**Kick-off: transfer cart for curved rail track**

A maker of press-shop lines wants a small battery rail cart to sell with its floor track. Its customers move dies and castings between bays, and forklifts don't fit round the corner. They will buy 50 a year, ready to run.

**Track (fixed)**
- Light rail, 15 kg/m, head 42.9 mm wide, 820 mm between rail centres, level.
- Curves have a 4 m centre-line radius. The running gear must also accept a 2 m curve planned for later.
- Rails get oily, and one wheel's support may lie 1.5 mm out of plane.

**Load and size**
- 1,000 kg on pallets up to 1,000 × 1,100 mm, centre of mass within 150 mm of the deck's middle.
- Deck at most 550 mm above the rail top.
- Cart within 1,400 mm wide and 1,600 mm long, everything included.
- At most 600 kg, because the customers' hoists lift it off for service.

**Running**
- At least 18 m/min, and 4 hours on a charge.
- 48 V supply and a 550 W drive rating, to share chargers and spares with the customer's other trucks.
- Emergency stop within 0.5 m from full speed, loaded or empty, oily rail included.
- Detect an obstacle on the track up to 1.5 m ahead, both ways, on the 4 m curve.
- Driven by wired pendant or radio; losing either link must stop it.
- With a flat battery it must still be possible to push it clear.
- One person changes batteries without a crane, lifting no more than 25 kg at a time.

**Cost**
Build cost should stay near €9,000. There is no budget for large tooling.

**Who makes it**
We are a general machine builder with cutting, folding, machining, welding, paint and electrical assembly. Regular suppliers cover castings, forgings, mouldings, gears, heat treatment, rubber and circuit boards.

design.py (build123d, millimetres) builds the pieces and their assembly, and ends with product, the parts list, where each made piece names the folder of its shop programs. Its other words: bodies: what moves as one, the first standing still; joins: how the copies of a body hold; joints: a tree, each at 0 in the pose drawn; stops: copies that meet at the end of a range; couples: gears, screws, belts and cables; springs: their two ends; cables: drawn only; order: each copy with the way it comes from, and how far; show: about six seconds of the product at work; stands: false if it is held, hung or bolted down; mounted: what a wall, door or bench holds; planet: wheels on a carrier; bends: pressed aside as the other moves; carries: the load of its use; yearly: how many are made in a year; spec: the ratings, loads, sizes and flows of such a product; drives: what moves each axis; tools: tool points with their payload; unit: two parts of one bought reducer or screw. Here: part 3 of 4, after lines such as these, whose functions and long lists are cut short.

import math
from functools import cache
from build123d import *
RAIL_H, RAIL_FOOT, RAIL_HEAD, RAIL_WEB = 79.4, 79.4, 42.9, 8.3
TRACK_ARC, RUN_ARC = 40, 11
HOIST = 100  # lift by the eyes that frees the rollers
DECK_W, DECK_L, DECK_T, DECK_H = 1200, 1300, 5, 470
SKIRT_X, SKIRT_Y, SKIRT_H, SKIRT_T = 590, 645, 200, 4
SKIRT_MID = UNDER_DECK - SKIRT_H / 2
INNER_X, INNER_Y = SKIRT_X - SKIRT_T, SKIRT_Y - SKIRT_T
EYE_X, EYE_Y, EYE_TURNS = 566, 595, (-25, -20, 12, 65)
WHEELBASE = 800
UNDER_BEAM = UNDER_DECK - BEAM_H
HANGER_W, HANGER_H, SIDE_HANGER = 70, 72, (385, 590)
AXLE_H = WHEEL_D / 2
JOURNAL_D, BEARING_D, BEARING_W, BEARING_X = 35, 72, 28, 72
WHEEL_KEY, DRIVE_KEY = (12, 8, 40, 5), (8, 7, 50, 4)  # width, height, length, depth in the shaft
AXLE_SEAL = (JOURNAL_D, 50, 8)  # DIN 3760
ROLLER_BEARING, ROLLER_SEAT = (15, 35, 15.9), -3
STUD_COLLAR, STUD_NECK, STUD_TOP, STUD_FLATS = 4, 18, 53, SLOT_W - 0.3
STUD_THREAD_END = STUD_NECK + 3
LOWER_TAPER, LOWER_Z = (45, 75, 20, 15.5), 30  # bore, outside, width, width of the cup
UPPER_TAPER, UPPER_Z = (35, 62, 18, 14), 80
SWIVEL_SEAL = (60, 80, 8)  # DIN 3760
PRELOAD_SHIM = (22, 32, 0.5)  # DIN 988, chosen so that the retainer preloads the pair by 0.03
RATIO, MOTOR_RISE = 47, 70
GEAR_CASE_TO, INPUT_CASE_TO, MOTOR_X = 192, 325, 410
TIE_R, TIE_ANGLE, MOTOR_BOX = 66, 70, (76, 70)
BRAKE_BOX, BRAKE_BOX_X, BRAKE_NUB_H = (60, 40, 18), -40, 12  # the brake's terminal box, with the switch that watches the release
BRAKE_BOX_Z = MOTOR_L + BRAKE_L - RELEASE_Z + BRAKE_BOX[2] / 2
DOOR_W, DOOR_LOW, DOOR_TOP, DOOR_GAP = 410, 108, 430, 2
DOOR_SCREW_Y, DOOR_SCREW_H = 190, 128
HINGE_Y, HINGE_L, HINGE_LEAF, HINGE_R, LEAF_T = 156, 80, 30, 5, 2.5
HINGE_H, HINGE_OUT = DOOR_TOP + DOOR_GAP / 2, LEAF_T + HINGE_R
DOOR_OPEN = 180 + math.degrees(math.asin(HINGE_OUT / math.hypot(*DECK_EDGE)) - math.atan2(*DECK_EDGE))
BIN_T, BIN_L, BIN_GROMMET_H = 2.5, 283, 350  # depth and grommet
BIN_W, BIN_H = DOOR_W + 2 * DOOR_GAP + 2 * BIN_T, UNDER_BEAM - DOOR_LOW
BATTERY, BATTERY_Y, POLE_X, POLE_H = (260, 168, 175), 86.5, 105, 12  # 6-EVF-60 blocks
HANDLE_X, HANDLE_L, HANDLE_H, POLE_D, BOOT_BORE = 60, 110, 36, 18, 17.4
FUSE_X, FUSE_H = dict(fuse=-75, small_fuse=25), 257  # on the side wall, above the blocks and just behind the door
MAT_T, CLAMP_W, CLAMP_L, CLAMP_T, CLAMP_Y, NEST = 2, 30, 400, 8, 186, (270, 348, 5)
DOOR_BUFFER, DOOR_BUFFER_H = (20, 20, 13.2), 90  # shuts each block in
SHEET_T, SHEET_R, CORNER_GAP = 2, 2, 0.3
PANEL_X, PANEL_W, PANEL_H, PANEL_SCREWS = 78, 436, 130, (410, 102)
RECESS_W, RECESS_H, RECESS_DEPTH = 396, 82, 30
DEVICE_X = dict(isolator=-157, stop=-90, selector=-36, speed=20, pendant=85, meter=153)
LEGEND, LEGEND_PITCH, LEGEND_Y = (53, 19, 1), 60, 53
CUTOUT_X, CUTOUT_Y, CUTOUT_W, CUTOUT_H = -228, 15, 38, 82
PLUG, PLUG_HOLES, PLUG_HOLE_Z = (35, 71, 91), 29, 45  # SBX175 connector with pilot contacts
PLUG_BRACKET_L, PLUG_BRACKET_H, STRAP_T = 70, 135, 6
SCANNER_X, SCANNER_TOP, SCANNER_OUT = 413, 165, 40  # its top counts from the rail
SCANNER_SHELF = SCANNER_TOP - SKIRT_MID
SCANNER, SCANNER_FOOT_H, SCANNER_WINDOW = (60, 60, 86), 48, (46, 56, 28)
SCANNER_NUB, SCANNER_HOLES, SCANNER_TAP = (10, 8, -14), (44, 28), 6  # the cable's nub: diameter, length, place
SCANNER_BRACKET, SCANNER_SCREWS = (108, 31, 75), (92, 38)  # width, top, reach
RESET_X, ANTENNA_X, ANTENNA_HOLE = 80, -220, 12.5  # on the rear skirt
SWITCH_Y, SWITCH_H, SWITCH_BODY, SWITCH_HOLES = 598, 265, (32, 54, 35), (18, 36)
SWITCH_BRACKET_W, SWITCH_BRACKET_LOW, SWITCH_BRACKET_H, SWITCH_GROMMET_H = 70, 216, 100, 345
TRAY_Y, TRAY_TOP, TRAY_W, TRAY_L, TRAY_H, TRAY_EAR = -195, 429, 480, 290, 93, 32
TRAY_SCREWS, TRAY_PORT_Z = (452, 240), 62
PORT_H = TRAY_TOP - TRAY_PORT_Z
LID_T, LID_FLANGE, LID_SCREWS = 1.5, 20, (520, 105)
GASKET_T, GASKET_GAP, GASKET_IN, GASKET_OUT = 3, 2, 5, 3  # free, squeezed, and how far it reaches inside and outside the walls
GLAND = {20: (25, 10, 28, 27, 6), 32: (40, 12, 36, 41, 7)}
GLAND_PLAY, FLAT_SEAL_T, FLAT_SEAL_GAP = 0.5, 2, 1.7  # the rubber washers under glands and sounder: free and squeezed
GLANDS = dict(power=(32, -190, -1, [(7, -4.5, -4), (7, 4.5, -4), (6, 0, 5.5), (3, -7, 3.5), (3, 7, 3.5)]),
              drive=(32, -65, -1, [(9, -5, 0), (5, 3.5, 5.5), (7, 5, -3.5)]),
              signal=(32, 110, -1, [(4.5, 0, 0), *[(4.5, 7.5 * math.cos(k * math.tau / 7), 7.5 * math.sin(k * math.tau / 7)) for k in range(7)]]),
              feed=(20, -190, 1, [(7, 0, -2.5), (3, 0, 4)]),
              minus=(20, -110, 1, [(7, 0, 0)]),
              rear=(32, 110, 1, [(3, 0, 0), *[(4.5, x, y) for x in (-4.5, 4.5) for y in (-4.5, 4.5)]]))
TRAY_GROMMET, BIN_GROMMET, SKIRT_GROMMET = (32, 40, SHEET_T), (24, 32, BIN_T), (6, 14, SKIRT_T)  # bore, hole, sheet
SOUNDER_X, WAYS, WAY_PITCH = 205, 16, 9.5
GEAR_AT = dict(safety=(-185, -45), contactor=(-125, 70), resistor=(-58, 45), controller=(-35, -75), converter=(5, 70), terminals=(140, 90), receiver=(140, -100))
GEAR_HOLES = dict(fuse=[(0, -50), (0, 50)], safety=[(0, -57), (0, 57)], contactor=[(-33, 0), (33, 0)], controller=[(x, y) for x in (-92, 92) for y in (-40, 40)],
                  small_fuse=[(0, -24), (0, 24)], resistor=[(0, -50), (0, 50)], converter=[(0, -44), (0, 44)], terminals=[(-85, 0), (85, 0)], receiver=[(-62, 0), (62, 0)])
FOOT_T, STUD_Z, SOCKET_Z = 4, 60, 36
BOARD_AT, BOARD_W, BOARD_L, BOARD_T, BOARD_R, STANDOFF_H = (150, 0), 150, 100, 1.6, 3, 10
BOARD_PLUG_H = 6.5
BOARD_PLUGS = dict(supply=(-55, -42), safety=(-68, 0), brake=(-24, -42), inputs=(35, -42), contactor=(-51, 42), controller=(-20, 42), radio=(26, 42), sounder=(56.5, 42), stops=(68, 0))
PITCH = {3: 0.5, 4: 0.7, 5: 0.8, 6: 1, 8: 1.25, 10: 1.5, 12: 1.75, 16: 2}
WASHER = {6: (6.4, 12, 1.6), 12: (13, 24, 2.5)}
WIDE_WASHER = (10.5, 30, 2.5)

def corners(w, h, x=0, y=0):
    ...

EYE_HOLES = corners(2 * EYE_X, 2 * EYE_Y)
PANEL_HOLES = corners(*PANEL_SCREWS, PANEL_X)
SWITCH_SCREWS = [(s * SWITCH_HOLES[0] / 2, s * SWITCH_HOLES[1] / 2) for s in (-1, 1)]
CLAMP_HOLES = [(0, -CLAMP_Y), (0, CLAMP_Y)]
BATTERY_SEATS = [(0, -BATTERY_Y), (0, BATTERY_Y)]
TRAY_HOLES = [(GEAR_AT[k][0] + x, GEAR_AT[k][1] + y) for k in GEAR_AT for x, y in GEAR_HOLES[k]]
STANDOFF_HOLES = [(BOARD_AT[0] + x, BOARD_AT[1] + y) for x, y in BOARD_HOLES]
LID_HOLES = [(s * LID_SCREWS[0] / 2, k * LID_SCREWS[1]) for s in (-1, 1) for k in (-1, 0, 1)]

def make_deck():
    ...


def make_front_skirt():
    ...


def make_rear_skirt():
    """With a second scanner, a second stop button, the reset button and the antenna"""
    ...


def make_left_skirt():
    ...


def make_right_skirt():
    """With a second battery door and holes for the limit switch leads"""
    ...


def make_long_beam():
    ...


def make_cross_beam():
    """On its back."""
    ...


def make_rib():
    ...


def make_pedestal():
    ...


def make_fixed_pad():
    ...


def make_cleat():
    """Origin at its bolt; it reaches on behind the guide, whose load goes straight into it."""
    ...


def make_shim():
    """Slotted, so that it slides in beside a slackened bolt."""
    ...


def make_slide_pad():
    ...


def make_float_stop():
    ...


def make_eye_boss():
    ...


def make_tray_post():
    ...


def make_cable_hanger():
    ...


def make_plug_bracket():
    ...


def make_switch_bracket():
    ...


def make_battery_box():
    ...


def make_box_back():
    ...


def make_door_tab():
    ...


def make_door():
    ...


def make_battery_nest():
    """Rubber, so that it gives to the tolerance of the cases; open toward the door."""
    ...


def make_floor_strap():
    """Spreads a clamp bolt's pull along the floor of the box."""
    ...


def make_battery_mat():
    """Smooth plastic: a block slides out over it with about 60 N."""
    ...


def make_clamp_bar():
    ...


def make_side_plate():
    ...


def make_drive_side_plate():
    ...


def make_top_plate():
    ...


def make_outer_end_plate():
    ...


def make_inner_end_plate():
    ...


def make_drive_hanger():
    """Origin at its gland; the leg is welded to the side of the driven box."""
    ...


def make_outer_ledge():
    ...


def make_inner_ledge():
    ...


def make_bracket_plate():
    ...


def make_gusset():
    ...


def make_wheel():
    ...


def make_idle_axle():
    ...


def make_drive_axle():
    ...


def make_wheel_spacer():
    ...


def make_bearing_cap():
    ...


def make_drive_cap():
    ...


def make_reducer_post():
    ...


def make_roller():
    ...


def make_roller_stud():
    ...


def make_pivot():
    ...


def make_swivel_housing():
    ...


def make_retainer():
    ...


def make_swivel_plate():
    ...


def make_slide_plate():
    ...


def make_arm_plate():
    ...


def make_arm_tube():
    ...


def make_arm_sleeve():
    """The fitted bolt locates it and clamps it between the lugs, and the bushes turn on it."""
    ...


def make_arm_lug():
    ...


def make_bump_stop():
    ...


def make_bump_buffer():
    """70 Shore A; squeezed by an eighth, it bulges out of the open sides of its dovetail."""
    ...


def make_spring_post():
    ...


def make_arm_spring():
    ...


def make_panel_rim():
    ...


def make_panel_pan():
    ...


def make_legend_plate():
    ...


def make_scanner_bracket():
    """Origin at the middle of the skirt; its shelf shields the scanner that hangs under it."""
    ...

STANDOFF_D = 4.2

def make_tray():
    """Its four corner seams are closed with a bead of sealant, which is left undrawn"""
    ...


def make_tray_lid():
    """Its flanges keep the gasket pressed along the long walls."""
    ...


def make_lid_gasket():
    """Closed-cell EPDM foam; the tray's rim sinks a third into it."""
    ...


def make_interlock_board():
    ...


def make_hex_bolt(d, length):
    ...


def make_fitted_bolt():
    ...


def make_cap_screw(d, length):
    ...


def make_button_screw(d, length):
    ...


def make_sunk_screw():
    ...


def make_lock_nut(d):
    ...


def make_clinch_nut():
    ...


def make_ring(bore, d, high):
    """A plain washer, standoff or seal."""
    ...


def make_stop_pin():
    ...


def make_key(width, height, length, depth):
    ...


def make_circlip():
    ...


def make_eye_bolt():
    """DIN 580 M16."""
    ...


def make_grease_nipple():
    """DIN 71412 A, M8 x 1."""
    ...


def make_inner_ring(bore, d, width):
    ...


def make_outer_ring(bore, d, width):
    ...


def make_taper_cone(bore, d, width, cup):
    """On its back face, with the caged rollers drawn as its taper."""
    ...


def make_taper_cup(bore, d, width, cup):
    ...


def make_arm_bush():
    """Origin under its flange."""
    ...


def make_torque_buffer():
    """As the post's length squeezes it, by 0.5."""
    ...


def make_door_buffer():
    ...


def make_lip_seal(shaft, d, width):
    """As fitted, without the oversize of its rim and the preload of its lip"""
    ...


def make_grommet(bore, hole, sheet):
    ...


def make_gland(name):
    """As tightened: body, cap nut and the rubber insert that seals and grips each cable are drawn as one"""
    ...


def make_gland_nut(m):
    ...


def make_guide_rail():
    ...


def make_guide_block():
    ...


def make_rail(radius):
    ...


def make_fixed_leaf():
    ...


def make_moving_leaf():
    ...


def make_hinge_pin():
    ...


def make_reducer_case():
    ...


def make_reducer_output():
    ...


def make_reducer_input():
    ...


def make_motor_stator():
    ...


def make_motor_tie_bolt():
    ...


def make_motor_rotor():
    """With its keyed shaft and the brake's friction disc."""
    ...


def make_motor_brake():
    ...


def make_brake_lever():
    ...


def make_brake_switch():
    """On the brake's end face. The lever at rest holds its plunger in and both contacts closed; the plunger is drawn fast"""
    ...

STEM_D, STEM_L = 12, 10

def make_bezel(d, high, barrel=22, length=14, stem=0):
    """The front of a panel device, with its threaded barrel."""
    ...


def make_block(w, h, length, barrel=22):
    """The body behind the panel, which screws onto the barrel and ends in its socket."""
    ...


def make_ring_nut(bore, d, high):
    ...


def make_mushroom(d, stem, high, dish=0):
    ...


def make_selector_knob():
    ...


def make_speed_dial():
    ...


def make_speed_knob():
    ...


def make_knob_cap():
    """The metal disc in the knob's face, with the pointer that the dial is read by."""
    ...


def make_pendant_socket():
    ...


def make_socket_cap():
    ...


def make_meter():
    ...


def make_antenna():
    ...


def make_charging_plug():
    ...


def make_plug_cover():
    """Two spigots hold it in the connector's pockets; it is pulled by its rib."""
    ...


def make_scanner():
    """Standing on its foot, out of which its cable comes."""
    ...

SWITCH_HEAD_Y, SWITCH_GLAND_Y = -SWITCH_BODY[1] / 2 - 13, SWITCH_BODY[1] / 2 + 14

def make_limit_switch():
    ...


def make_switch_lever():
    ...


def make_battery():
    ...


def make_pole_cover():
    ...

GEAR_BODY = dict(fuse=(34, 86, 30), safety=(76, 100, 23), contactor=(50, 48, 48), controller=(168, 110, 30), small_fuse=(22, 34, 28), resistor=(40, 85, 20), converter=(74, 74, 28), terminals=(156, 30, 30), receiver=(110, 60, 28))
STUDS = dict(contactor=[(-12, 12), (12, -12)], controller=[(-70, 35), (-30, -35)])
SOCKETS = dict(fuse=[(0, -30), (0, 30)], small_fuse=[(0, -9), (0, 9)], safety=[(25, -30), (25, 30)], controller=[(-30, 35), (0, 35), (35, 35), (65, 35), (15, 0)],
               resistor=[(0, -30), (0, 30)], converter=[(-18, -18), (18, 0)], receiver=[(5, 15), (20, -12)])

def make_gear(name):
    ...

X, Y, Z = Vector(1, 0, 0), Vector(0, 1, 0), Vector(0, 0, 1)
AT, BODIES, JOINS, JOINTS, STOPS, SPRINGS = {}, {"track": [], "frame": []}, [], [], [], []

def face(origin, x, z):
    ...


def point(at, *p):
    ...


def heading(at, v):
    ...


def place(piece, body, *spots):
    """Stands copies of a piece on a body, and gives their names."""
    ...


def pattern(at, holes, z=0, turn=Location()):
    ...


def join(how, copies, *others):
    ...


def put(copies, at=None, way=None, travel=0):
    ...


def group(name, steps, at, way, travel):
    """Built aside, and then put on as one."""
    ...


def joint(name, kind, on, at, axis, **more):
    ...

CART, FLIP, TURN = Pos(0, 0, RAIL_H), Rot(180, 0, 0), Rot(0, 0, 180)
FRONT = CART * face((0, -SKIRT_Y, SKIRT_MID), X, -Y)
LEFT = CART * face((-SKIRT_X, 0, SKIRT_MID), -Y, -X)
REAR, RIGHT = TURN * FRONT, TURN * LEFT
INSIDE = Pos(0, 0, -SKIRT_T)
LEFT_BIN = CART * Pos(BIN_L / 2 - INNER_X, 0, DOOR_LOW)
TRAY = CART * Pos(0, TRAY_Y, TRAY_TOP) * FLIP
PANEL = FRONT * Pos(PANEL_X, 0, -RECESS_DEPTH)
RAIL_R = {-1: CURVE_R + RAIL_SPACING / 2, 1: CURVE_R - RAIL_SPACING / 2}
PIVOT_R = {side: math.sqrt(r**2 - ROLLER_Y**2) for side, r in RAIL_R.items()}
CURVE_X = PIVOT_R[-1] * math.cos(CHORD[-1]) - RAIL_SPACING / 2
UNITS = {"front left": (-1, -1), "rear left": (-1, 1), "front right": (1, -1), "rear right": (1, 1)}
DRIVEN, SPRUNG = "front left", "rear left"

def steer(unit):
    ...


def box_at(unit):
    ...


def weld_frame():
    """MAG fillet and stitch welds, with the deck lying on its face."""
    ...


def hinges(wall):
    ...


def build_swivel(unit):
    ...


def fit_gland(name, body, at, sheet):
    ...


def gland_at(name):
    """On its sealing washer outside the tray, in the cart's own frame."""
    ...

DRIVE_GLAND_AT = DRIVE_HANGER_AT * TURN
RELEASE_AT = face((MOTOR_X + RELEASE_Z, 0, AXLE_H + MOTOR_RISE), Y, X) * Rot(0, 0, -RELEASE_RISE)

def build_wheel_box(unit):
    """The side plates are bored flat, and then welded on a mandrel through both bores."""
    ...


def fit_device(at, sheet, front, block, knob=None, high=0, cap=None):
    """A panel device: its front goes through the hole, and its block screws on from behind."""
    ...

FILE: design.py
def build_panel():
    recess = place("Panel pan", "frame", PANEL)
    rim = join("weld", place("Panel rim", "frame", FRONT * Pos(PANEL_X, 0, 0)), recess)  # TIG, from behind
    spot = {device: PANEL * Pos(x, 0, SHEET_T) for device, x in DEVICE_X.items()}
    legends = place("Legend plate", "frame", *pattern(FRONT, [(PANEL_X + (k - 2.5) * LEGEND_PITCH, LEGEND_Y) for k in range(6)], SHEET_T))
    steps = [put(recess), put(rim, FRONT, Z, 20), put(join("glue", legends, rim), FRONT, Z, 20),
             *fit_device(spot["isolator"], SHEET_T, "Isolator collar", "Isolator body", "Isolator knob", 18),
             *fit_device(spot["stop"], SHEET_T, "Stop collar", "Stop block", "Stop button", 12),
             *fit_device(spot["selector"], SHEET_T, "Selector bezel", "Selector block", "Selector knob", 9),
             *fit_device(spot["speed"], SHEET_T, "Speed dial", "Speed potentiometer", "Speed knob", 3, "Knob cap"),
             *fit_device(spot["pendant"], SHEET_T, "Pendant socket", "Pendant socket back", "Socket cap", 8),
             *fit_device(spot["meter"], SHEET_T, "Battery meter", "Meter clamp")]
    return [*group("panel", steps, FRONT, Z, 130), put(place("Button screw M4x8", "frame", *pattern(FRONT, PANEL_HOLES, SHEET_T)), FRONT, Z, 20)]


def fit_scanner(name, at):
    hung = at * face((0, SCANNER_SHELF, SCANNER_OUT), X, -Y)
    eye = [put(place("Scanner bracket", "frame", at)),
           put(place("Obstacle scanner", "frame", hung) + place("Scanner window", "frame", hung * Pos(0, 0, SCANNER_FOOT_H)), at, -Y, 20),
           put(place("Button screw M4x8", "frame", *pattern(hung, corners(*SCANNER_HOLES), -SKIRT_T, FLIP)), at, Y, 20)]
    return [put(place("Skirt grommet", "frame", at * INSIDE), at, Z, 20), *group(f"{name} scanner", eye, at, Z, 20),
            put(place("Button screw M4x8", "frame", *pattern(at, corners(*SCANNER_SCREWS), SKIRT_T)), at, Z, 20)]


def fit_switchgear():
    steps = [*fit_scanner("front", FRONT * Pos(SCANNER_X, 0, 0)), *fit_scanner("rear", REAR * Pos(-SCANNER_X, 0, 0)),
             *fit_device(REAR, SKIRT_T, "Stop collar", "Stop block", "Stop button", 12),
             *fit_device(REAR * Pos(RESET_X, 0, 0), SKIRT_T, "Reset button", "Reset block"), *fit_device(REAR * Pos(ANTENNA_X, 0, 0), SKIRT_T, "Antenna", "Antenna nut")]
    for s in (-1, 1):
        at = RIGHT * Pos(s * SWITCH_Y, SWITCH_H - SKIRT_MID, STRAP_T)
        steps += [put(place("Skirt grommet", "frame", RIGHT * Pos(s * SWITCH_Y, SWITCH_GROMMET_H - SKIRT_MID, -SKIRT_T)), at, Z, 20),
                  put(place("Limit switch", "frame", at) + place("Switch lever", "frame", at * Pos(0, SWITCH_HEAD_Y, SWITCH_BODY[2])), at, Z, 20),
                  put(place("Cap screw M5x40", "frame", *pattern(at, SWITCH_SCREWS, SWITCH_BODY[2])), at, Z, 50)]
    plug = FRONT * Pos(CUTOUT_X, CUTOUT_Y, -SKIRT_T - 1)
    return [*steps, put(place("Charging plug", "frame", plug), CART, -Z, 160),
            put(place("Cap screw M6x40", "frame", *[plug * face((-PLUG[0] / 2, s * PLUG_HOLES / 2, -PLUG_HOLE_Z), Y, -X) for s in (-1, 1)]), plug, -X, 50),
            put(join("press", place("Plug cover", "frame", plug), ["Charging plug-1"]), plug, Z, 30),
            *[put(place("Tray grommet", "frame", at * Pos(0, PORT_H - UNDER_BEAM, 0)), at, Z, 20) for at in AT["Cable hanger"]]]


def build_tray():
    tray, floor, above = place("Tray", "frame", TRAY), TRAY * Pos(0, 0, SHEET_T), (TRAY, Z, 110)
    nuts = place("Clinch nut M4", "frame", *pattern(TRAY, TRAY_HOLES, 0, FLIP), *pattern(TRAY, LID_HOLES, TRAY_H - SHEET_T, FLIP))
    steps = [put(tray), put(join("press", place("Standoff", "frame", *pattern(TRAY, STANDOFF_HOLES)) + nuts, tray), TRAY, -Z, 20)]
    wall, on_wall = SHEET_T + FLAT_SEAL_GAP, Pos(0, 0, -FLAT_SEAL_GAP)
    for name, (m, *_) in GLANDS.items():
        at = CART * gland_at(name)
        steps += [put(place(f"Gland seal M{m}", "frame", at * on_wall), at, Z, 20), *fit_gland(name, "frame", at, wall)]
    sounder = TRAY * face((SOUNDER_X, -TRAY_L / 2 - wall, TRAY_PORT_Z), X, -Y)
    steps += [put([name for gear, (x, y) in GEAR_AT.items() for name in place(GEAR_NAMES[gear], "frame", floor * Pos(x, y, 0))], *above),
              put(place("Button screw M4x8", "frame", *pattern(floor, TRAY_HOLES, FOOT_T)), *above),
              put(place("Interlock board", "frame", TRAY * Pos(*BOARD_AT, STANDOFF_H)), *above),
              put(place("Button screw M3x6", "frame", *pattern(TRAY, STANDOFF_HOLES, STANDOFF_H + BOARD_T)), *above),
              put(place("Sounder seal", "frame", sounder * on_wall), sounder, Z, 20), *fit_device(sounder, wall, "Sounder", "Sounder back")]
    return [*group("tray", steps, CART, -Z, 340), put(place("Cap screw M6x20", "frame", *pattern(floor, corners(*TRAY_SCREWS))), *above)]


def close_tray():
    """With the drive in place, the lid still drops clear and slides out between the battery boxes."""
    at = TRAY * Pos(0, 0, TRAY_H + GASKET_GAP)
    lid = place("Tray lid", "frame", at)
    gasket = join("glue", place("Lid gasket", "frame", at * Pos(0, 0, -GASKET_T)), lid)
    return [{"group": "lid", "steps": [put(lid), put(gasket, at, -Z, 20)]}, {"put": ["@lid"], "path": [[0, 0, -10], [0, 260, 0], [0, 0, -340]]},
            put(place("Button screw M4x8", "frame", *pattern(at, LID_HOLES, LID_T)), at, Z, 20)]

def load_batteries(name, at, wall):
    door, bed = f"{name} door", BIN_T + MAT_T
    box, fuses = [f"Battery box-{1 + (name == 'right')}"], list(FUSE_X) if name == "left" else ["fuse"]
    holders = {gear: at * face((FUSE_X[gear], BIN_T - BIN_W / 2, FUSE_H), Z, Y) for gear in fuses}
    over_the_lip, over_the_handles = ([[0, 0, lift], heading(at, -X * 300)] for lift in (POLE_H + 4, HANDLE_H + 6))
    steps = [put(place("Box grommet", "frame", at * face((BIN_L / 2, 0, BIN_GROMMET_H - DOOR_LOW), Y, X)), at, -X, 20),
             {"put": [copy for gear in fuses for copy in place(GEAR_NAMES[gear], "frame", holders[gear])], "path": [heading(at, Y * 10), heading(at, -X * 300)]},
             put(place("Button screw M4x8", "frame", *[spot for gear in fuses for spot in pattern(holders[gear], GEAR_HOLES[gear], FOOT_T)]), at, Y, 60),
             {"put": join("glue", place("Battery nest", "frame", at * Pos(0, 0, BIN_T)), box), "path": over_the_lip},
             {"put": join("glue", place("Battery mat", "frame", *pattern(at, BATTERY_SEATS, BIN_T)), box), "path": over_the_lip}]
    blocks = place("Battery", "frame", *pattern(at, BATTERY_SEATS, bed))
    covers = [cover for block, (_, y) in zip(blocks, BATTERY_SEATS)
              for cover in join("press", place("Pole cover", "frame", *pattern(at, [(-POLE_X, y), (POLE_X, y)], bed + BATTERY[2])), [block])]
    steps += [put(blocks, at, -X, 300), put(covers, CART, Z, 25),
              {"put": place("Clamp bar", "frame", at * Pos(0, 0, bed + BATTERY[2])), "path": over_the_handles},
              put(place("Bolt M8x200", "frame", *pattern(at, CLAMP_HOLES, 0, FLIP)), CART, -Z, 210),
              put(place("Lock nut M8", "frame", *pattern(at, CLAMP_HOLES, bed + BATTERY[2] + CLAMP_T)), CART, Z, 20)]
    leaf = place("Door", door, wall * Pos(0, DOOR_LOW - SKIRT_MID, -SKIRT_T))
    knuckles = join("weld", place("Moving hinge leaf", door, *hinges(wall)), leaf)
    buffers = join("glue", place("Door buffer", door, *[at * face((-BIN_L / 2, y, DOOR_BUFFER_H), Y, X) for _, y in BATTERY_SEATS]), leaf)
    steps += [{"group": door, "steps": [put(leaf), put(knuckles, wall, Z, 20), put(buffers, wall, -Z, 20)]},
              {"put": [f"@{door}"], "path": [[0, 0, -2 * HINGE_R], heading(wall, Z * 40)]}]
    for s, hinge in zip((-1, 1), hinges(wall)):
        steps.append(put(place("Hinge pin", "frame", hinge * face((0, 0, 0), Y, s * X)), wall, s * X, 90))
    undone = {}
    for s, hand in ((-1, "a"), (1, "b")):
        screw, seat = f"{door} screw {hand}", wall * Pos(s * DOOR_SCREW_Y, DOOR_SCREW_H - SKIRT_MID, 0)
        undone[screw] = 360 * 12
        steps.append(put(place("Button screw M6x12", screw, seat), wall, Z, 20))
        joint(screw, "screw", "frame", seat, Z, pitch=PITCH[6], range=[0, undone[screw]], comes_out=True)
    # The two hinges hold 10 N m; the door's weight asks 6.8 N m when it is level, and 0.7 when it stands open on a slope.
    joint(door, "hinge", "frame", wall * Pos(0, HINGE_H - SKIRT_MID, HINGE_OUT), -X, range=[0, DOOR_OPEN], after=undone, holds_by=[knuckles[0], knuckles[0].replace("Moving", "Fixed")])
    STOPS.append({"joint": door, "at": DOOR_OPEN, "between": leaf + ["Deck-1"]})
    return steps


GEAR_NAMES = dict(fuse="Main fuse", safety="Safety relay", contactor="Contactor", controller="Motor controller", small_fuse="Control fuse",
                  resistor="Precharge resistor", converter="Converter", terminals="Terminal strip", receiver="Radio receiver")
JOINTS.append({"name": "travel", "type": "turn-slide", "on": "track", "moves": "frame", "at": [CURVE_X, 0, RAIL_H], "axis": [0, 0, 1],
               "range": {"turn": [-RUN_ARC, RUN_ARC], "slide": [0, HOIST]}, "lifts_off": True, "comes_out": True})
RAILS = {side: place(name, "track", Pos(CURVE_X - RAIL_R[side], 0, 0)) for side, name in ((-1, "Outer rail"), (1, "Inner rail"))}
CART_STEPS = [*weld_frame(), *[step for unit in UNITS for step in build_swivel(unit)], *fit_switchgear(), *build_panel(), *build_tray(),
              *[step for unit in UNITS for step in build_wheel_box(unit)], *close_tray(), *load_batteries("left", LEFT_BIN, LEFT), *load_batteries("right", TURN * LEFT_BIN, RIGHT),
              put(place("Eye bolt", "frame", *[CART * Pos(x, y, DECK_H) * Rot(0, 0, a) for (x, y), a in zip(EYE_HOLES, EYE_TURNS)]), CART, Z, 40)]
ORDER = [put(RAILS[-1] + RAILS[1]), *group("cart", CART_STEPS, CART, Z, HOIST)]


# ---------------------------------------------------------------- wiring
def run(d, corners_, body="frame", at=CART):
    """Points and directions along straight legs, joined by bends of 3.5 diameters."""
    p = [Vector(*c) for c in corners_]
    legs = [(b - a).normalized() for a, b in zip(p, p[1:])]
    spots = [(p[0], legs[0])]
    for corner, before, after in zip(p[1:], legs, legs[1:]):
        back = 3.5 * d * math.tan(math.radians(before.get_angle(after)) / 2)
        spots += [(corner - before * max(back, 3), before), (corner + after * max(back, 3), after)] if back > 0.01 else [(corner, after)]
    return [[body, point(at, spot), heading(at, way)] for spot, way in [*spots, (p[-1], legs[-1])]]


def cable(d, corners_, colour="black", onward=()):
    return {"d": d, "finish": f"{colour} rubber", "through": [*run(d, corners_), *onward]}


def in_tray(x, y, z):
    return (x, TRAY_Y - y, TRAY_TOP - z)


def stud(gear, k, drop=0):
    return in_tray(GEAR_AT[gear][0] + STUDS[gear][k][0], GEAR_AT[gear][1] + STUDS[gear][k][1], SHEET_T + STUD_Z - drop)


def socket(gear, k):
    x, y = ((k - (WAYS - 1) / 2) * WAY_PITCH, 0) if gear == "terminals" else SOCKETS[gear][k]
    return in_tray(GEAR_AT[gear][0] + x, GEAR_AT[gear][1] + y, SHEET_T + SOCKET_Z)


def board_plug(name):
    return in_tray(BOARD_AT[0] + BOARD_PLUGS[name][0], BOARD_AT[1] + BOARD_PLUGS[name][1], STANDOFF_H + BOARD_T + BOARD_PLUG_H)


def port(name, k, at=None, lead=5):
    """Along hole k of a gland, from outside in, with room for a bend at each end."""
    m, _, _, holes = GLANDS[name]
    (d, x, y), (_, length, high) = holes[k], GLAND[m][:3]
    return [point(at or gland_at(name), x, y, z) for z in (high + lead * d, -length - 3 * d)]


def level(p, h):
    return (p[0], p[1], h)


def arch(a, b, h=TRAY_TOP - 84):
    return [a, level(a, h), level(b, h), b]


def pole(side, inner, y):
    return (side * (INNER_X - BIN_L / 2 + (-POLE_X if inner else POLE_X)), y * BATTERY_Y, DOOR_LOW + BIN_T + MAT_T + BATTERY[2] + POLE_H)


def out_of_bin(side, y):
    start, lane = pole(side, True, y), y * 5
    return [start, level(start, BIN_GROMMET_H), (start[0], lane, BIN_GROMMET_H), (side * 270, lane, BIN_GROMMET_H)]


def in_bin(side, x, y, z=FUSE_H):
    return (side * (INNER_X - BIN_L / 2 - x), -side * y, DOOR_LOW + z)


def at_fuse(side, gear, k, out=0):
    return in_bin(side, FUSE_X[gear] + SOCKETS[gear][k][1], BIN_T - BIN_W / 2 + SOCKET_Z + out)


def to_fuse(side):
    """From the plus pole of a pair of blocks, over their handles."""
    start = pole(side, True, side)
    return cable(7, [start, level(start, BRIDGE_H), level(in_bin(side, 0, -BATTERY_Y), BRIDGE_H), at_fuse(side, "fuse", 1, 50), at_fuse(side, "fuse", 1)], "red")


def from_fuse(side, gear, k, lane, h=BIN_GROMMET_H):
    return [at_fuse(side, gear, k), at_fuse(side, gear, k, 110), level(in_bin(side, 80, -side * lane), h), (side * 270, lane, h)]


def by_hanger(lane):
    """From the right battery box, under the field cables and through the middle hanger."""
    return [(100, lane, PORT_H - 20), (30, lane, PORT_H - 8), (-20, lane, PORT_H - 8)]


def to_isolator(way, feed, power, x):
    """From the left battery box, in at the tray's rear wall and out at its front."""
    return [*way, *port("feed", feed), *port("power", power)[::-1], *behind_panel("isolator", 75, x)[::-1]]


def from_rear(hole):
    """By way of the rear hanger."""
    outside, inside = port("rear", hole)
    return [(outside[0], WHEELBASE / 2 + 40, outside[2]), inside]


def to_terminal(way, through, k):
    """A field cable, on from its last corner through a gland to way k of the terminal strip."""
    end = socket("terminals", k)
    return cable(4.5, [*way, *through, level(end, through[0][2]), end], "grey")


def to_resistor(k):
    """From stud k of the contactor."""
    start, end = stud("contactor", k, 8), socket("resistor", 1 - k)
    return cable(4, [start, level(end, start[2]), end], "red")


def behind_rear(x, length):
    return [(-x, INNER_Y - length, SKIRT_MID), (-x, INNER_Y - 85, SKIRT_MID)]


def behind_panel(device, length, dx=0):
    x, y = PANEL_X + DEVICE_X[device] + dx, RECESS_DEPTH - SKIRT_Y + length
    return [(x, y, SKIRT_MID), (x, y + 50, SKIRT_MID)]


def from_scanner(end):
    """Up in front of its bracket, and in through the skirt."""
    y = end * (SKIRT_Y + SCANNER_OUT + SCANNER_NUB[2])
    return [(SCANNER_X, y, SCANNER_TOP + SCANNER_NUB[1]), (SCANNER_X, y, SKIRT_MID), (SCANNER_X, end * SIDE_HANGER[1], SKIRT_MID), (320, end * SIDE_HANGER[1], SKIRT_MID)]


def from_switch(end):
    x = SKIRT_X + STRAP_T + SWITCH_BODY[2] / 2
    return [(x, end * SWITCH_Y, SWITCH_H + SWITCH_GLAND_Y), (x, end * SWITCH_Y, SWITCH_GROMMET_H), (550, end * SWITCH_Y, SWITCH_GROMMET_H), (480, end * SWITCH_Y, PORT_H + 7), (300, end * SWITCH_Y, PORT_H + 7)]


def to_drive(k, start, lane, end, colour="black"):
    """Out of the tray's gland, round a free loop of 0.5 m into the gland on the box, and along the reducer to the motor."""
    d, outside, inside = GLANDS["drive"][3][k][0], *port("drive", k)
    clamp, behind = port("drive", k, DRIVE_GLAND_AT, 0.5)
    lane_y, top = 70 + lane, end[0][2]
    onward = run(d, [clamp, (behind[0], lane_y, behind[2]), (end[0][0] - 100, lane_y, top), *end], f"{DRIVEN} swivel", box_at(DRIVEN))
    loop = [(outside[0] + lane / 2 - 10, LOOP_Y + 60, LOOP_H), (outside[0] + lane / 2 - 50, LOOP_Y - lane, LOOP_H), (outside[0] - 110, LOOP_Y - lane, LOOP_H)]
    return cable(d, [start, level(start, TRAY_TOP - 72 - lane / 2), inside, outside, *loop], colour, onward)


def into_motor(dx, dy):
    x, y = MOTOR_X + MOTOR_BOX[1] + dx, MOTOR_BOX[0] - 6 + dy
    return [(x, y, AXLE_H + MOTOR_RISE + h) for h in (100, 28)]


INTO_BRAKE = [point(RELEASE_AT, BRAKE_BOX_X, BRAKE_BOX[1] / 2 + BRAKE_NUB_H + out, BRAKE_BOX_Z) for out in (55, 0)]
BRIDGE_H, LOOP_Y, LOOP_H = 335, -580, 290
PLUG_LEADS = [[(CUTOUT_X, PLUG[2] + 1 - INNER_Y + out, SKIRT_MID + CUTOUT_Y + dz) for out in (0, 55)] for dz in (20, -20, 0)]  # plus, minus, pilot
# Supply rails
#   48 V, 60 Ah: right pair of blocks > 50 A fuse > left pair > 50 A fuse > mushroom isolator (125 A) > contactor (100 A) > controller (50 A); 10 mm2, 14 A rated, 35 A peak.
#     Each fuse sits at its pair's plus pole, behind the battery door, so no lead that leaves a box can be shorted unfused.
#     Precharge: 100 ohm across the contactor fills the controller's 2 mF within a second of the isolator closing (0.5 A and 27 W at most, too little to drive),
#     and keeps them full through every stop; the controller's logic has a key feed of its own, so the contacts close on less than 2 V.
#   48 V charge, 10 A: SBX175 connector > the isolator's battery side, and battery minus; 6 mm2.
#   24 V, 5 A: 5 A fuse in the left box > the isolator's second pole > the controller's key input, and converter > interlock board (self-resetting 2.5 A fuse) > everything below; 1.5 mm2.
# Loads and inputs
#   Motor phases: controller, 3 x 2.5 mm2. Hall sensors: controller's 5 V input, 5 x 0.25 mm2.
#   Safety relay, each of two channels, linked on the board: both stop buttons > the pendant's stop button > the radio's stop relay > the brake's release switch.
#     It latches off, and drops contactor coil (24 V 7 W), brake supply and board relay K4, whatever direction is still asked for.
#     The socket's cap bridges the pendant's place, and the selector, set to pendant, the radio's; a torn lead, a lost radio link or a brake left released is a stop, and bars the reset.
#   Reset button: to the safety relay, through the closed-at-rest contacts of K2, K3 and the contactor; so it takes only with no direction asked for and the contactor open. Its lamp: the relay's signal contact.
#   Charger: its plug bridges the connector's pilot contacts; board relay K1 then cuts the safety relay's supply, until it is unplugged and the cart is reset.
#   Selector, pendant socket and radio receiver: direction requests to the board, where K2 and K3 lock each other out. Sounder: on while a request gets through.
#   Obstacle scanners and limit switches: in series with their direction's run input of the controller. Speed knob and battery meter: controller, by way of the strip.
#   Brake, 24 V 20 W: plus from the safety relay, minus through the controller's brake output. That lifts it once the motor holds torque, a second after the sounder starts,
#     and sets it after the ramp has reached standstill, at zero on the knob, or on a fault; only a stop, the isolator or a fault sets it at speed.
#     Its cable has six cores: two for the coil, and four for the release switch.
CABLES = [
    *[to_fuse(side) for side in (-1, 1)],
    *[cable(7, arch(pole(side, False, -1), pole(side, False, 1), BRIDGE_H)) for side in (-1, 1)],
    cable(7, to_isolator(from_fuse(-1, "fuse", 0, -5), 0, 0, -12), "red"),
    cable(7, [*from_fuse(1, "fuse", 0, 5), *by_hanger(5), *out_of_bin(-1, 1)[::-1]]),
    cable(7, [*out_of_bin(1, -1), *by_hanger(-5), *port("minus", 0), stud("controller", 1)]),
    cable(7, [*behind_panel("isolator", 75, 12), *port("power", 1), stud("contactor", 0)], "red"),
    cable(7, [stud("contactor", 1), stud("controller", 0)], "red"),
    *[to_resistor(k) for k in (0, 1)],
    cable(6, [*PLUG_LEADS[0], *[level(p, SKIRT_MID + 4) for p in behind_panel("isolator", 75, -19)[::-1]]], "red"),
    cable(6, [*PLUG_LEADS[1], *port("power", 2), in_tray(-180, 25, 54), in_tray(-135, 0, 54), in_tray(-135, -100, 54), stud("controller", 1, 8)]),
    cable(4, [at_fuse(-1, "fuse", 0), level(at_fuse(-1, "fuse", 0, 25), DOOR_LOW + FUSE_H + 12), level(at_fuse(-1, "small_fuse", 0, 25), DOOR_LOW + FUSE_H + 12), at_fuse(-1, "small_fuse", 0)], "red"),
    cable(3, to_isolator(from_fuse(-1, "small_fuse", 1, 0, BIN_GROMMET_H + 8), 1, 3, -4), "red"),
    cable(3, [*behind_panel("isolator", 75, 4), *port("power", 4), in_tray(-150, 112, 50), in_tray(-13, 112, 50), level(socket("converter", 0), TRAY_TOP - 50), socket("converter", 0)], "red"),
    cable(3, arch(socket("converter", 0), socket("controller", 4), TRAY_TOP - 56), "red"),
    cable(3, arch(stud("controller", 1), socket("converter", 0))),
    cable(5, arch(socket("converter", 1), board_plug("supply")), "grey"),
    cable(4, arch(board_plug("contactor"), in_tray(GEAR_AT["contactor"][0] + 14, GEAR_AT["contactor"][1] + 14, SHEET_T + GEAR_BODY["contactor"][2]), TRAY_TOP - 79), "grey"),
    cable(5, arch(board_plug("controller"), socket("controller", 2), TRAY_TOP - 70), "grey"),
    cable(6, arch(board_plug("radio"), socket("receiver", 0)), "grey"),
    cable(5, arch(board_plug("safety"), socket("safety", 0), TRAY_TOP - 79), "grey"),
    cable(5, arch(board_plug("stops"), socket("terminals", 15), TRAY_TOP - 60), "grey"),
    cable(6, arch(board_plug("inputs"), socket("terminals", 8), TRAY_TOP - 68), "grey"),
    cable(5, arch(socket("terminals", 13), socket("safety", 1), TRAY_TOP - 76), "grey"),
    cable(5, arch(socket("terminals", 14), socket("controller", 3), TRAY_TOP - 60), "grey"),
    cable(3, [board_plug("sounder"), level(board_plug("sounder"), PORT_H), in_tray(SOUNDER_X, 30 - TRAY_L / 2, TRAY_PORT_Z)], "grey"),
    cable(3, [*behind_rear(ANTENNA_X, 10), *from_rear(0), level(socket("receiver", 1), PORT_H), socket("receiver", 1)]),
    to_drive(0, socket("controller", 0), 0, into_motor(0, 0), "orange"), to_drive(1, socket("controller", 1), 10, into_motor(20, 10)), to_drive(2, board_plug("brake"), 20, INTO_BRAKE),
    *[to_terminal(behind_panel(device, length), port("signal", hole), k) for k, (device, length, hole) in enumerate((("stop", 45, 5), ("selector", 45, 4), ("speed", 35, 6), ("pendant", 35, 0), ("meter", 48, 7)))],
    to_terminal(from_scanner(-1), port("signal", 1), 5), to_terminal(from_switch(-1), port("signal", 2), 6),
    to_terminal([*PLUG_LEADS[2], (-170, -465, UNDER_BEAM - 12), (60, -465, UNDER_BEAM - 12)], port("signal", 3), 7),
    to_terminal(from_scanner(1), from_rear(1), 9), to_terminal(behind_rear(0, 45), from_rear(3), 10), to_terminal(from_switch(1), from_rear(2), 11), to_terminal(behind_rear(RESET_X, 45), from_rear(4), 12),
]

if __name__ == "__main__":
    assembly = Compound(children=[
        *[at * make_deck() for at in AT["Deck"]],  # Deck
        *[at * make_front_skirt() for at in AT["Front skirt"]],  # Front skirt
        *[at * make_rear_skirt() for at in AT["Rear skirt"]],  # Rear skirt
        *[at * make_left_skirt() for at in AT["Left skirt"]],  # Left skirt
        *[at * make_right_skirt() for at in AT["Right skirt"]],  # Right skirt
        *[at * make_long_beam() for at in AT["Long beam"]],  # Long beam
        *[at * make_cross_beam() for at in AT["Cross beam"]],  # Cross beam
        *[at * make_rib() for at in AT["Rib"]],  # Rib
        *[at * make_pedestal() for at in AT["Pedestal"]],  # Pedestal
        *[at * make_fixed_pad() for at in AT["Fixed pad"]],  # Fixed pad
        *[at * make_cleat() for at in AT["Cleat"]],  # Cleat
        *[at * make_shim() for at in AT["Shim"]],  # Shim
        *[at * make_slide_pad() for at in AT["Slide pad"]],  # Slide pad
        *[at * make_float_stop() for at in AT["Float stop"]],  # Float stop
        *[at * make_eye_boss() for at in AT["Eye boss"]],  # Eye boss
        *[at * make_tray_post() for at in AT["Tray post"]],  # Tray post
        *[at * make_cable_hanger() for at in AT["Cable hanger"]],  # Cable hanger
        *[at * make_plug_bracket() for at in AT["Plug bracket"]],  # Plug bracket
        *[at * make_switch_bracket() for at in AT["Switch bracket"]],  # Switch bracket
        *[at * make_battery_box() for at in AT["Battery box"]],  # Battery box
        *[at * make_box_back() for at in AT["Box back"]],  # Box back
        *[at * make_door_tab() for at in AT["Door tab"]],  # Door tab
        *[at * make_door() for at in AT["Door"]],  # Door
        *[at * make_battery_mat() for at in AT["Battery mat"]],  # Battery mat
        *[at * make_floor_strap() for at in AT["Floor strap"]],  # Floor strap
        *[at * make_battery_nest() for at in AT["Battery nest"]],  # Battery nest
        *[at * make_clamp_bar() for at in AT["Clamp bar"]],  # Clamp bar
        *[at * make_side_plate() for at in AT["Side plate"]],  # Side plate
        *[at * make_drive_side_plate() for at in AT["Drive side plate"]],  # Drive side plate
        *[at * make_top_plate() for at in AT["Top plate"]],  # Top plate
        *[at * make_outer_end_plate() for at in AT["Outer end plate"]],  # Outer end plate
        *[at * make_inner_end_plate() for at in AT["Inner end plate"]],  # Inner end plate
        *[at * make_drive_hanger() for at in AT["Drive hanger"]],  # Drive hanger
        *[at * make_inner_ledge() for at in AT["Inner ledge"]],  # Inner ledge
        *[at * make_outer_ledge() for at in AT["Outer ledge"]],  # Outer ledge
        *[at * make_bracket_plate() for at in AT["Bracket plate"]],  # Bracket plate
        *[at * make_gusset() for at in AT["Gusset"]],  # Gusset
        *[at * make_wheel() for at in AT["Wheel"]],  # Wheel
        *[at * make_idle_axle() for at in AT["Idle axle"]],  # Idle axle
        *[at * make_drive_axle() for at in AT["Drive axle"]],  # Drive axle
        *[at * make_wheel_spacer() for at in AT["Wheel spacer"]],  # Wheel spacer
        *[at * make_bearing_cap() for at in AT["Bearing cap"]],  # Bearing cap
        *[at * make_drive_cap() for at in AT["Drive cap"]],  # Drive cap
        *[at * make_reducer_post() for at in AT["Reducer post"]],  # Reducer post
        *[at * make_roller() for at in AT["Roller"]],  # Roller
        *[at * make_roller() for at in AT["Inner roller"]],  # Inner roller
        *[at * make_roller_stud() for at in AT["Roller stud"]],  # Roller stud
        *[at * make_pivot() for at in AT["Pivot"]],  # Pivot
        *[at * make_swivel_housing() for at in AT["Swivel housing"]],  # Swivel housing
        *[at * make_retainer() for at in AT["Retainer"]],  # Retainer
        *[at * make_swivel_plate() for at in AT["Swivel plate"]],  # Swivel plate
        *[at * make_slide_plate() for at in AT["Slide plate"]],  # Slide plate
        *[at * make_arm_plate() for at in AT["Arm plate"]],  # Arm plate
        *[at * make_arm_tube() for at in AT["Arm tube"]],  # Arm tube
        *[at * make_arm_sleeve() for at in AT["Arm sleeve"]],  # Arm sleeve
        *[at * make_arm_lug() for at in AT["Arm lug"]],  # Arm lug
        *[at * make_bump_stop() for at in AT["Bump stop"]],  # Bump stop
        *[at * make_bump_buffer() for at in AT["Bump buffer"]],  # Bump buffer
        *[at * make_spring_post() for at in AT["Spring post"]],  # Spring post
        *[at * make_arm_spring() for at in AT["Arm spring"]],  # Arm spring
        *[at * make_panel_rim() for at in AT["Panel rim"]],  # Panel rim
        *[at * make_panel_pan() for at in AT["Panel pan"]],  # Panel pan
        *[at * make_legend_plate() for at in AT["Legend plate"]],  # Legend plate
        *[at * make_scanner_bracket() for at in AT["Scanner bracket"]],  # Scanner bracket
        *[at * make_tray() for at in AT["Tray"]],  # Tray
        *[at * make_tray_lid() for at in AT["Tray lid"]],  # Tray lid
        *[at * make_lid_gasket() for at in AT["Lid gasket"]],  # Lid gasket
        *[at * make_interlock_board() for at in AT["Interlock board"]],  # Interlock board
        *[at * make_rail(RAIL_R[-1]) for at in AT["Outer rail"]],  # Outer rail
        *[at * make_rail(RAIL_R[1]) for at in AT["Inner rail"]],  # Inner rail
        *[at * make_eye_bolt() for at in AT["Eye bolt"]],  # Eye bolt
        *[at * make_fixed_leaf() for at in AT["Fixed hinge leaf"]],  # Fixed hinge leaf
        *[at * make_moving_leaf() for at in AT["Moving hinge leaf"]],  # Moving hinge leaf
        *[at * make_hinge_pin() for at in AT["Hinge pin"]],  # Hinge pin
        *[at * make_inner_ring(JOURNAL_D, BEARING_D, BEARING_W) for at in AT["Wheel bearing inner ring"]],  # Wheel bearing inner ring
        *[at * make_outer_ring(JOURNAL_D, BEARING_D, BEARING_W) for at in AT["Wheel bearing outer ring"]],  # Wheel bearing outer ring
        *[at * make_inner_ring(*ROLLER_BEARING) for at in AT["Roller bearing inner ring"]],  # Roller bearing inner ring
        *[at * make_outer_ring(*ROLLER_BEARING) for at in AT["Roller bearing outer ring"]],  # Roller bearing outer ring
        *[at * make_taper_cone(*LOWER_TAPER) for at in AT["Lower taper cone"]],  # Lower taper cone
        *[at * make_taper_cup(*LOWER_TAPER) for at in AT["Lower taper cup"]],  # Lower taper cup
        *[at * make_taper_cone(*UPPER_TAPER) for at in AT["Upper taper cone"]],  # Upper taper cone
        *[at * make_taper_cup(*UPPER_TAPER) for at in AT["Upper taper cup"]],  # Upper taper cup
        *[at * make_ring(*PRELOAD_SHIM) for at in AT["Preload shim"]],  # Preload shim
        *[at * make_arm_bush() for at in AT["Arm bush"]],  # Arm bush
        *[at * make_torque_buffer() for at in AT["Torque buffer"]],  # Torque buffer
        *[at * make_door_buffer() for at in AT["Door buffer"]],  # Door buffer
        *[at * make_lip_seal(*SWIVEL_SEAL) for at in AT["Swivel seal"]],  # Swivel seal
        *[at * make_lip_seal(*AXLE_SEAL) for at in AT["Axle seal"]],  # Axle seal
        *[at * make_guide_rail() for at in AT["Guide rail"]],  # Guide rail
        *[at * make_guide_block() for at in AT["Guide block"]],  # Guide block
        *[at * make_key(*WHEEL_KEY) for at in AT["Wheel key"]],  # Wheel key
        *[at * make_key(*DRIVE_KEY) for at in AT["Drive key"]],  # Drive key
        *[at * make_circlip() for at in AT["Circlip"]],  # Circlip
        *[at * make_grease_nipple() for at in AT["Grease nipple"]],  # Grease nipple
        *[at * make_stop_pin() for at in AT["Stop pin"]],  # Stop pin
        *[at * make_reducer_case() for at in AT["Reducer case"]],  # Reducer case
        *[at * make_reducer_output() for at in AT["Reducer output"]],  # Reducer output
        *[at * make_reducer_input() for at in AT["Reducer input"]],  # Reducer input
        *[at * make_motor_stator() for at in AT["Motor stator"]],  # Motor stator
        *[at * make_motor_rotor() for at in AT["Motor rotor"]],  # Motor rotor
        *[at * make_motor_brake() for at in AT["Motor brake"]],  # Motor brake
        *[at * make_brake_lever() for at in AT["Brake lever"]],  # Brake lever
        *[at * make_brake_switch() for at in AT["Brake switch"]],  # Brake switch
        *[at * make_motor_tie_bolt() for at in AT["Motor tie bolt"]],  # Motor tie bolt
        *[at * make_battery() for at in AT["Battery"]],  # Battery
        *[at * make_pole_cover() for at in AT["Pole cover"]],  # Pole cover
        *[at * make_gear("fuse") for at in AT["Main fuse"]],  # Main fuse
        *[at * make_gear("small_fuse") for at in AT["Control fuse"]],  # Control fuse
        *[at * make_gear("contactor") for at in AT["Contactor"]],  # Contactor
        *[at * make_gear("resistor") for at in AT["Precharge resistor"]],  # Precharge resistor
        *[at * make_gear("safety") for at in AT["Safety relay"]],  # Safety relay
        *[at * make_gear("controller") for at in AT["Motor controller"]],  # Motor controller
        *[at * make_gear("converter") for at in AT["Converter"]],  # Converter
        *[at * make_gear("terminals") for at in AT["Terminal strip"]],  # Terminal strip
        *[at * make_gear("receiver") for at in AT["Radio receiver"]],  # Radio receiver
        *[at * make_bezel(34, 18, stem=STEM_D) for at in AT["Isolator collar"]],  # Isolator collar
        *[at * make_block(60, 60, 75) for at in AT["Isolator body"]],  # Isolator body
        *[at * make_mushroom(58, 16, 34) for at in AT["Isolator knob"]],  # Isolator knob
        *[at * make_bezel(30, 12, stem=STEM_D) for at in AT["Stop collar"]],  # Stop collar
        *[at * make_block(32, 44, 45) for at in AT["Stop block"]],  # Stop block
        *[at * make_mushroom(40, 10, 22, 24) for at in AT["Stop button"]],  # Stop button
        *[at * make_bezel(30, 12) for at in AT["Reset button"]],  # Reset button
        *[at * make_block(32, 44, 45) for at in AT["Reset block"]],  # Reset block
        *[at * make_bezel(31, 9, stem=STEM_D) for at in AT["Selector bezel"]],  # Selector bezel
        *[at * make_block(32, 44, 45) for at in AT["Selector block"]],  # Selector block
        *[at * make_selector_knob() for at in AT["Selector knob"]],  # Selector knob
        *[at * make_speed_dial() for at in AT["Speed dial"]],  # Speed dial
        *[at * make_block(32, 32, 35) for at in AT["Speed potentiometer"]],  # Speed potentiometer
        *[at * make_speed_knob() for at in AT["Speed knob"]],  # Speed knob
        *[at * make_knob_cap() for at in AT["Knob cap"]],  # Knob cap
        *[at * make_pendant_socket() for at in AT["Pendant socket"]],  # Pendant socket
        *[at * make_block(32, 32, 35) for at in AT["Pendant socket back"]],  # Pendant socket back
        *[at * make_socket_cap() for at in AT["Socket cap"]],  # Socket cap
        *[at * make_meter() for at in AT["Battery meter"]],  # Battery meter
        *[at * make_ring_nut(52, 62, 8) for at in AT["Meter clamp"]],  # Meter clamp
        *[at * make_bezel(29, 12) for at in AT["Sounder"]],  # Sounder
        *[at * make_block(29, 29, 30) for at in AT["Sounder back"]],  # Sounder back
        *[at * make_antenna() for at in AT["Antenna"]],  # Antenna
        *[at * make_ring_nut(12, 19, 4) for at in AT["Antenna nut"]],  # Antenna nut
        *[at * make_charging_plug() for at in AT["Charging plug"]],  # Charging plug
        *[at * make_plug_cover() for at in AT["Plug cover"]],  # Plug cover
        *[at * make_scanner() for at in AT["Obstacle scanner"]],  # Obstacle scanner
        *[at * make_ring(*SCANNER_WINDOW) for at in AT["Scanner window"]],  # Scanner window
        *[at * make_limit_switch() for at in AT["Limit switch"]],  # Limit switch
        *[at * make_switch_lever() for at in AT["Switch lever"]],  # Switch lever
        *[at * make_gland("power") for at in AT["Power gland"]],  # Power gland
        *[at * make_gland("drive") for at in AT["Drive gland"]],  # Drive gland
        *[at * make_gland("signal") for at in AT["Signal gland"]],  # Signal gland
        *[at * make_gland("feed") for at in AT["Feed gland"]],  # Feed gland
        *[at * make_gland("minus") for at in AT["Minus gland"]],  # Minus gland
        *[at * make_gland("rear") for at in AT["Rear gland"]],  # Rear gland
        *[at * make_gland_nut(20) for at in AT["Gland nut M20"]],  # Gland nut M20
        *[at * make_gland_nut(32) for at in AT["Gland nut M32"]],  # Gland nut M32
        *[at * make_ring(20, 25, FLAT_SEAL_T) for at in AT["Gland seal M20"]],  # Gland seal M20
        *[at * make_ring(32, 38, FLAT_SEAL_T) for at in AT["Gland seal M32"]],  # Gland seal M32
        *[at * make_ring(22, 28, FLAT_SEAL_T) for at in AT["Sounder seal"]],  # Sounder seal
        *[at * make_grommet(*TRAY_GROMMET) for at in AT["Tray grommet"]],  # Tray grommet
        *[at * make_grommet(*BIN_GROMMET) for at in AT["Box grommet"]],  # Box grommet

        *[at * make_grommet(*SKIRT_GROMMET) for at in AT["Skirt grommet"]],  # Skirt grommet
        *[at * make_ring(3, STANDOFF_D, STANDOFF_H) for at in AT["Standoff"]],  # Standoff
        *[at * make_ring(*WASHER[6]) for at in AT["Washer M6"]],  # Washer M6
        *[at * make_ring(*WASHER[12]) for at in AT["Washer M12"]],  # Washer M12
        *[at * make_ring(*WIDE_WASHER) for at in AT["Wide washer M10"]],  # Wide washer M10
        *[at * make_clinch_nut() for at in AT["Clinch nut M4"]],  # Clinch nut M4
        *[at * make_lock_nut(8) for at in AT["Lock nut M8"]],  # Lock nut M8
        *[at * make_lock_nut(12) for at in AT["Lock nut M12"]],  # Lock nut M12
        *[at * make_sunk_screw() for at in AT["Sunk screw M10x30"]],  # Sunk screw M10x30
        *[at * make_hex_bolt(8, 200) for at in AT["Bolt M8x200"]],  # Bolt M8x200
        *[at * make_hex_bolt(10, 20) for at in AT["Bolt M10x20"]],  # Bolt M10x20
        *[at * make_hex_bolt(10, 25) for at in AT["Bolt M10x25"]],  # Bolt M10x25
        *[at * make_hex_bolt(10, 55) for at in AT["Bolt M10x55"]],  # Bolt M10x55
        *[at * make_hex_bolt(12, 25) for at in AT["Bolt M12x25"]],  # Bolt M12x25
        *[at * make_fitted_bolt() for at in AT["Fitted bolt M12x125"]],  # Fitted bolt M12x125
        *[at * make_cap_screw(5, 40) for at in AT["Cap screw M5x40"]],  # Cap screw M5x40
        *[at * make_cap_screw(6, 20) for at in AT["Cap screw M6x20"]],  # Cap screw M6x20
        *[at * make_cap_screw(6, 25) for at in AT["Cap screw M6x25"]],  # Cap screw M6x25
        *[at * make_cap_screw(6, 40) for at in AT["Cap screw M6x40"]],  # Cap screw M6x40
        *[at * make_cap_screw(10, 20) for at in AT["Cap screw M10x20"]],  # Cap screw M10x20
        *[at * make_cap_screw(12, 25) for at in AT["Cap screw M12x25"]],  # Cap screw M12x25
        *[at * make_cap_screw(12, 35) for at in AT["Cap screw M12x35"]],  # Cap screw M12x35
        *[at * make_button_screw(3, 6) for at in AT["Button screw M3x6"]],  # Button screw M3x6
        *[at * make_button_screw(4, 8) for at in AT["Button screw M4x8"]],  # Button screw M4x8
        *[at * make_button_screw(6, 12) for at in AT["Button screw M6x12"]],  # Button screw M6x12
    ])

S235, C45, ALLOY, SHEET, GALVANISED = "mild steel S235", "steel C45", "alloy steel 42CrMo4", "steel DC01", "galvanised steel DX51D"
STAINLESS, SPRING_STEEL = "stainless steel 304", "spring steel"
YELLOW, BLACK, BLUE, RUST = "#f6c913 paint", "#141416 paint", "#2a80e0 paint", "#4e3a2e paint"
ZINC, PLASTIC, RED = "zinc steel", "black plastic", "#d81e28 plastic"
HINGE = "weld-on friction hinge 80 x 60, torque 5 N m, set by its pin after painting"
REDUCER = "parallel-shaft helical reducer 47:1, 200 N m rated, 300 N m peak, 30 hollow shaft, IEC 80 input"
MOTOR = "brushless motor 48 V 550 W 1500 rpm IEC 80 B5 with Hall sensors and 24 V 20 W 4 N m spring brake with latching hand release and release switch, 2 contacts 24 V 1 A"
SELECTOR = "selector switch 22 mm, pendant or radio, 4 contacts, 24 V 6 A"
PENDANT = "keyed pendant socket 22 mm, 7 poles (supply, two directions, two stop channels), with bridging cap"
WHEEL_BEARING = "spherical roller bearing 22207 (BS2-2207-RS) 35x72x28, sealed inboard"
ISOLATOR = "two-pole mushroom battery isolator switch 80 V 125 A"
RESET = "illuminated push button 22 mm, 1 NO, 24 V 6 A"
LASER = "obstacle-detecting laser scanner 24 V 4 W, 270 degrees, 4 m on dark objects, settable field, output that opens on an obstacle or a fault"


def made(name, material, finish, **more):
    return {name: {"folder": name.lower().replace(" ", "_"), "material": material, "finish": finish, **more}}


def unit(name, finish, material="steel", **more):
    return {"bought": name, "finish": finish, "material": material, **more}


def device(name, finish, **more):
    return unit(name, finish, "PC", **more)


def thread(male, d, z0, z1, at=(0, 0), pitch=None):
    return {"male": male, "d": d, "pitch": pitch or PITCH[d], "from": [*at, z0], "to": [*at, z1]}


def barrel(male, d=22, length=14):
    return thread(male, d, 0, -length, pitch=1.5)


def glands():
    """The glands, each named with the holes of its insert, and their lock nuts and sealing washers."""
    units = {}
    for name, (m, _, _, holes) in GLANDS.items():
        insert = " + ".join(f"{d:g}" for d, _, _ in holes)
        units[f"{name.title()} gland"] = unit(f"cable gland M{m}x1.5 IP68 with strain relief, insert for {insert} mm", PLASTIC, "PA6", threads=[barrel(True, m, GLAND[m][1])])
        units[f"Gland nut M{m}"] = unit(f"gland lock nut M{m}x1.5", PLASTIC, "PA6", threads=[barrel(False, m, GLAND[m][4])])
        units[f"Gland seal M{m}"] = unit(f"sealing washer for gland M{m}, 2 thick", "black rubber", "rubber NBR")
    return units


def rolling(unit):
    """Wheel degrees for each degree that the cart runs round the curve."""
    side, end = UNITS[unit]
    return -end * PIVOT_R[side] / AXLE_H


def steered(angle, shift):
    return {**{f"{unit} swivel": angle * -UNITS[unit][1] - steer(unit) for unit in UNITS}, "front right float": shift, "rear right float": shift}


DRIVE_WHEEL = f"{DRIVEN} wheel"
product = {
    "name": "Battery rail transfer cart for curved track, 1 t",
    "yearly": 50,
    "pieces": {
        **made("Deck", S235, YELLOW),
        **made("Front skirt", S235, YELLOW),
        **made("Rear skirt", S235, YELLOW),
        **made("Left skirt", S235, YELLOW),
        **made("Right skirt", S235, YELLOW),
        **made("Long beam", S235, YELLOW),
        **made("Cross beam", S235, YELLOW),
        **made("Rib", S235, YELLOW),
        **made("Pedestal", S235, YELLOW),
        **made("Fixed pad", S235, YELLOW),
        **made("Cleat", S235, YELLOW),
        **made("Shim", STAINLESS, "stainless steel"),
        **made("Slide pad", S235, YELLOW),
        **made("Float stop", S235, YELLOW),
        **made("Eye boss", S235, YELLOW),
        **made("Tray post", S235, YELLOW),
        **made("Cable hanger", S235, YELLOW),
        **made("Plug bracket", S235, YELLOW),
        **made("Switch bracket", S235, YELLOW),
        **made("Battery box", S235, YELLOW),
        **made("Box back", S235, YELLOW),
        **made("Door tab", S235, YELLOW),
        **made("Door", S235, YELLOW),
        **made("Floor strap", S235, YELLOW),
        **made("Battery nest", "rubber EPDM", "black rubber"),
        **made("Battery mat", "ABS", PLASTIC),
        **made("Clamp bar", S235, ZINC),
        **made("Side plate", S235, BLACK),
        **made("Drive side plate", S235, BLACK),
        **made("Top plate", S235, BLACK),
        **made("Outer end plate", S235, BLACK),
        **made("Inner end plate", S235, BLACK),
        **made("Drive hanger", S235, BLACK),
        **made("Inner ledge", S235, BLACK),
        **made("Outer ledge", S235, BLACK),
        **made("Bracket plate", S235, BLACK),
        **made("Gusset", S235, BLACK),
        **made("Wheel", ALLOY, "blackened steel"),
        **made("Idle axle", C45, "blackened steel"),
        **made("Drive axle", C45, "blackened steel"),
        **made("Wheel spacer", C45, "blackened steel"),
        **made("Bearing cap", C45, BLACK),
        **made("Drive cap", C45, BLACK),
        **made("Reducer post", C45, ZINC),
        **made("Roller", ALLOY, ZINC),
        "Inner roller": {"folder": "roller", "material": ALLOY, "finish": "blackened steel"},  # the same piece, blackened in place of its plating
        **made("Roller stud", ALLOY, ZINC, threads=[thread(True, 12, STUD_TOP, STUD_THREAD_END)]),
        **made("Pivot", C45, "blackened steel"),
        **made("Swivel housing", C45, BLACK),
        **made("Retainer", C45, "blackened steel"),
        **made("Swivel plate", S235, BLACK),
        **made("Slide plate", S235, BLACK),
        **made("Arm plate", S235, BLACK),
        **made("Arm tube", S235, BLACK),
        **made("Arm sleeve", C45, "blackened steel"),
        **made("Arm lug", S235, YELLOW),
        **made("Bump stop", S235, YELLOW),
        **made("Bump buffer", "rubber NR", "black rubber"),
        **made("Spring post", S235, YELLOW),
        **made("Arm spring", SPRING_STEEL, "blackened steel"),
        **made("Panel rim", SHEET, BLUE),
        **made("Panel pan", SHEET, BLUE),
        **made("Legend plate", "ABS", "#f5ec3a plastic"),
        **made("Scanner bracket", S235, YELLOW),
        **made("Tray", GALVANISED, ZINC),
        **made("Tray lid", GALVANISED, ZINC),
        **made("Lid gasket", "foam", "black rubber"),
        **made("Interlock board", "FR4", "green plastic"),
        "Outer rail": unit("light rail 15 kg/m GB/T 11264, rolled to R4410", RUST),
        "Inner rail": unit("light rail 15 kg/m GB/T 11264, rolled to R3590", RUST),
        "Eye bolt": unit("lifting eye bolt DIN 580 M16", "chrome", threads=[thread(True, 16, 0, -27)]),
        "Fixed hinge leaf": unit(HINGE, YELLOW),
        "Moving hinge leaf": unit(HINGE, YELLOW),
        "Hinge pin": unit(HINGE, YELLOW),
        "Wheel bearing inner ring": unit(WHEEL_BEARING, "steel", grams=290),
        "Wheel bearing outer ring": unit(WHEEL_BEARING, "steel", grams=230),
        "Roller bearing inner ring": unit("double-row ball bearing 3202-2RS C3 15x35x15.9", "steel", grams=26),
        "Roller bearing outer ring": unit("double-row ball bearing 3202-2RS C3 15x35x15.9", "steel", grams=42),
        "Lower taper cone": unit("taper roller bearing 32009 45x75x20", "steel", grams=220),
        "Lower taper cup": unit("taper roller bearing 32009 45x75x20", "steel", grams=120),
        "Upper taper cone": unit("taper roller bearing 32007 35x62x18", "steel", grams=145),
        "Upper taper cup": unit("taper roller bearing 32007 35x62x18", "steel", grams=85),
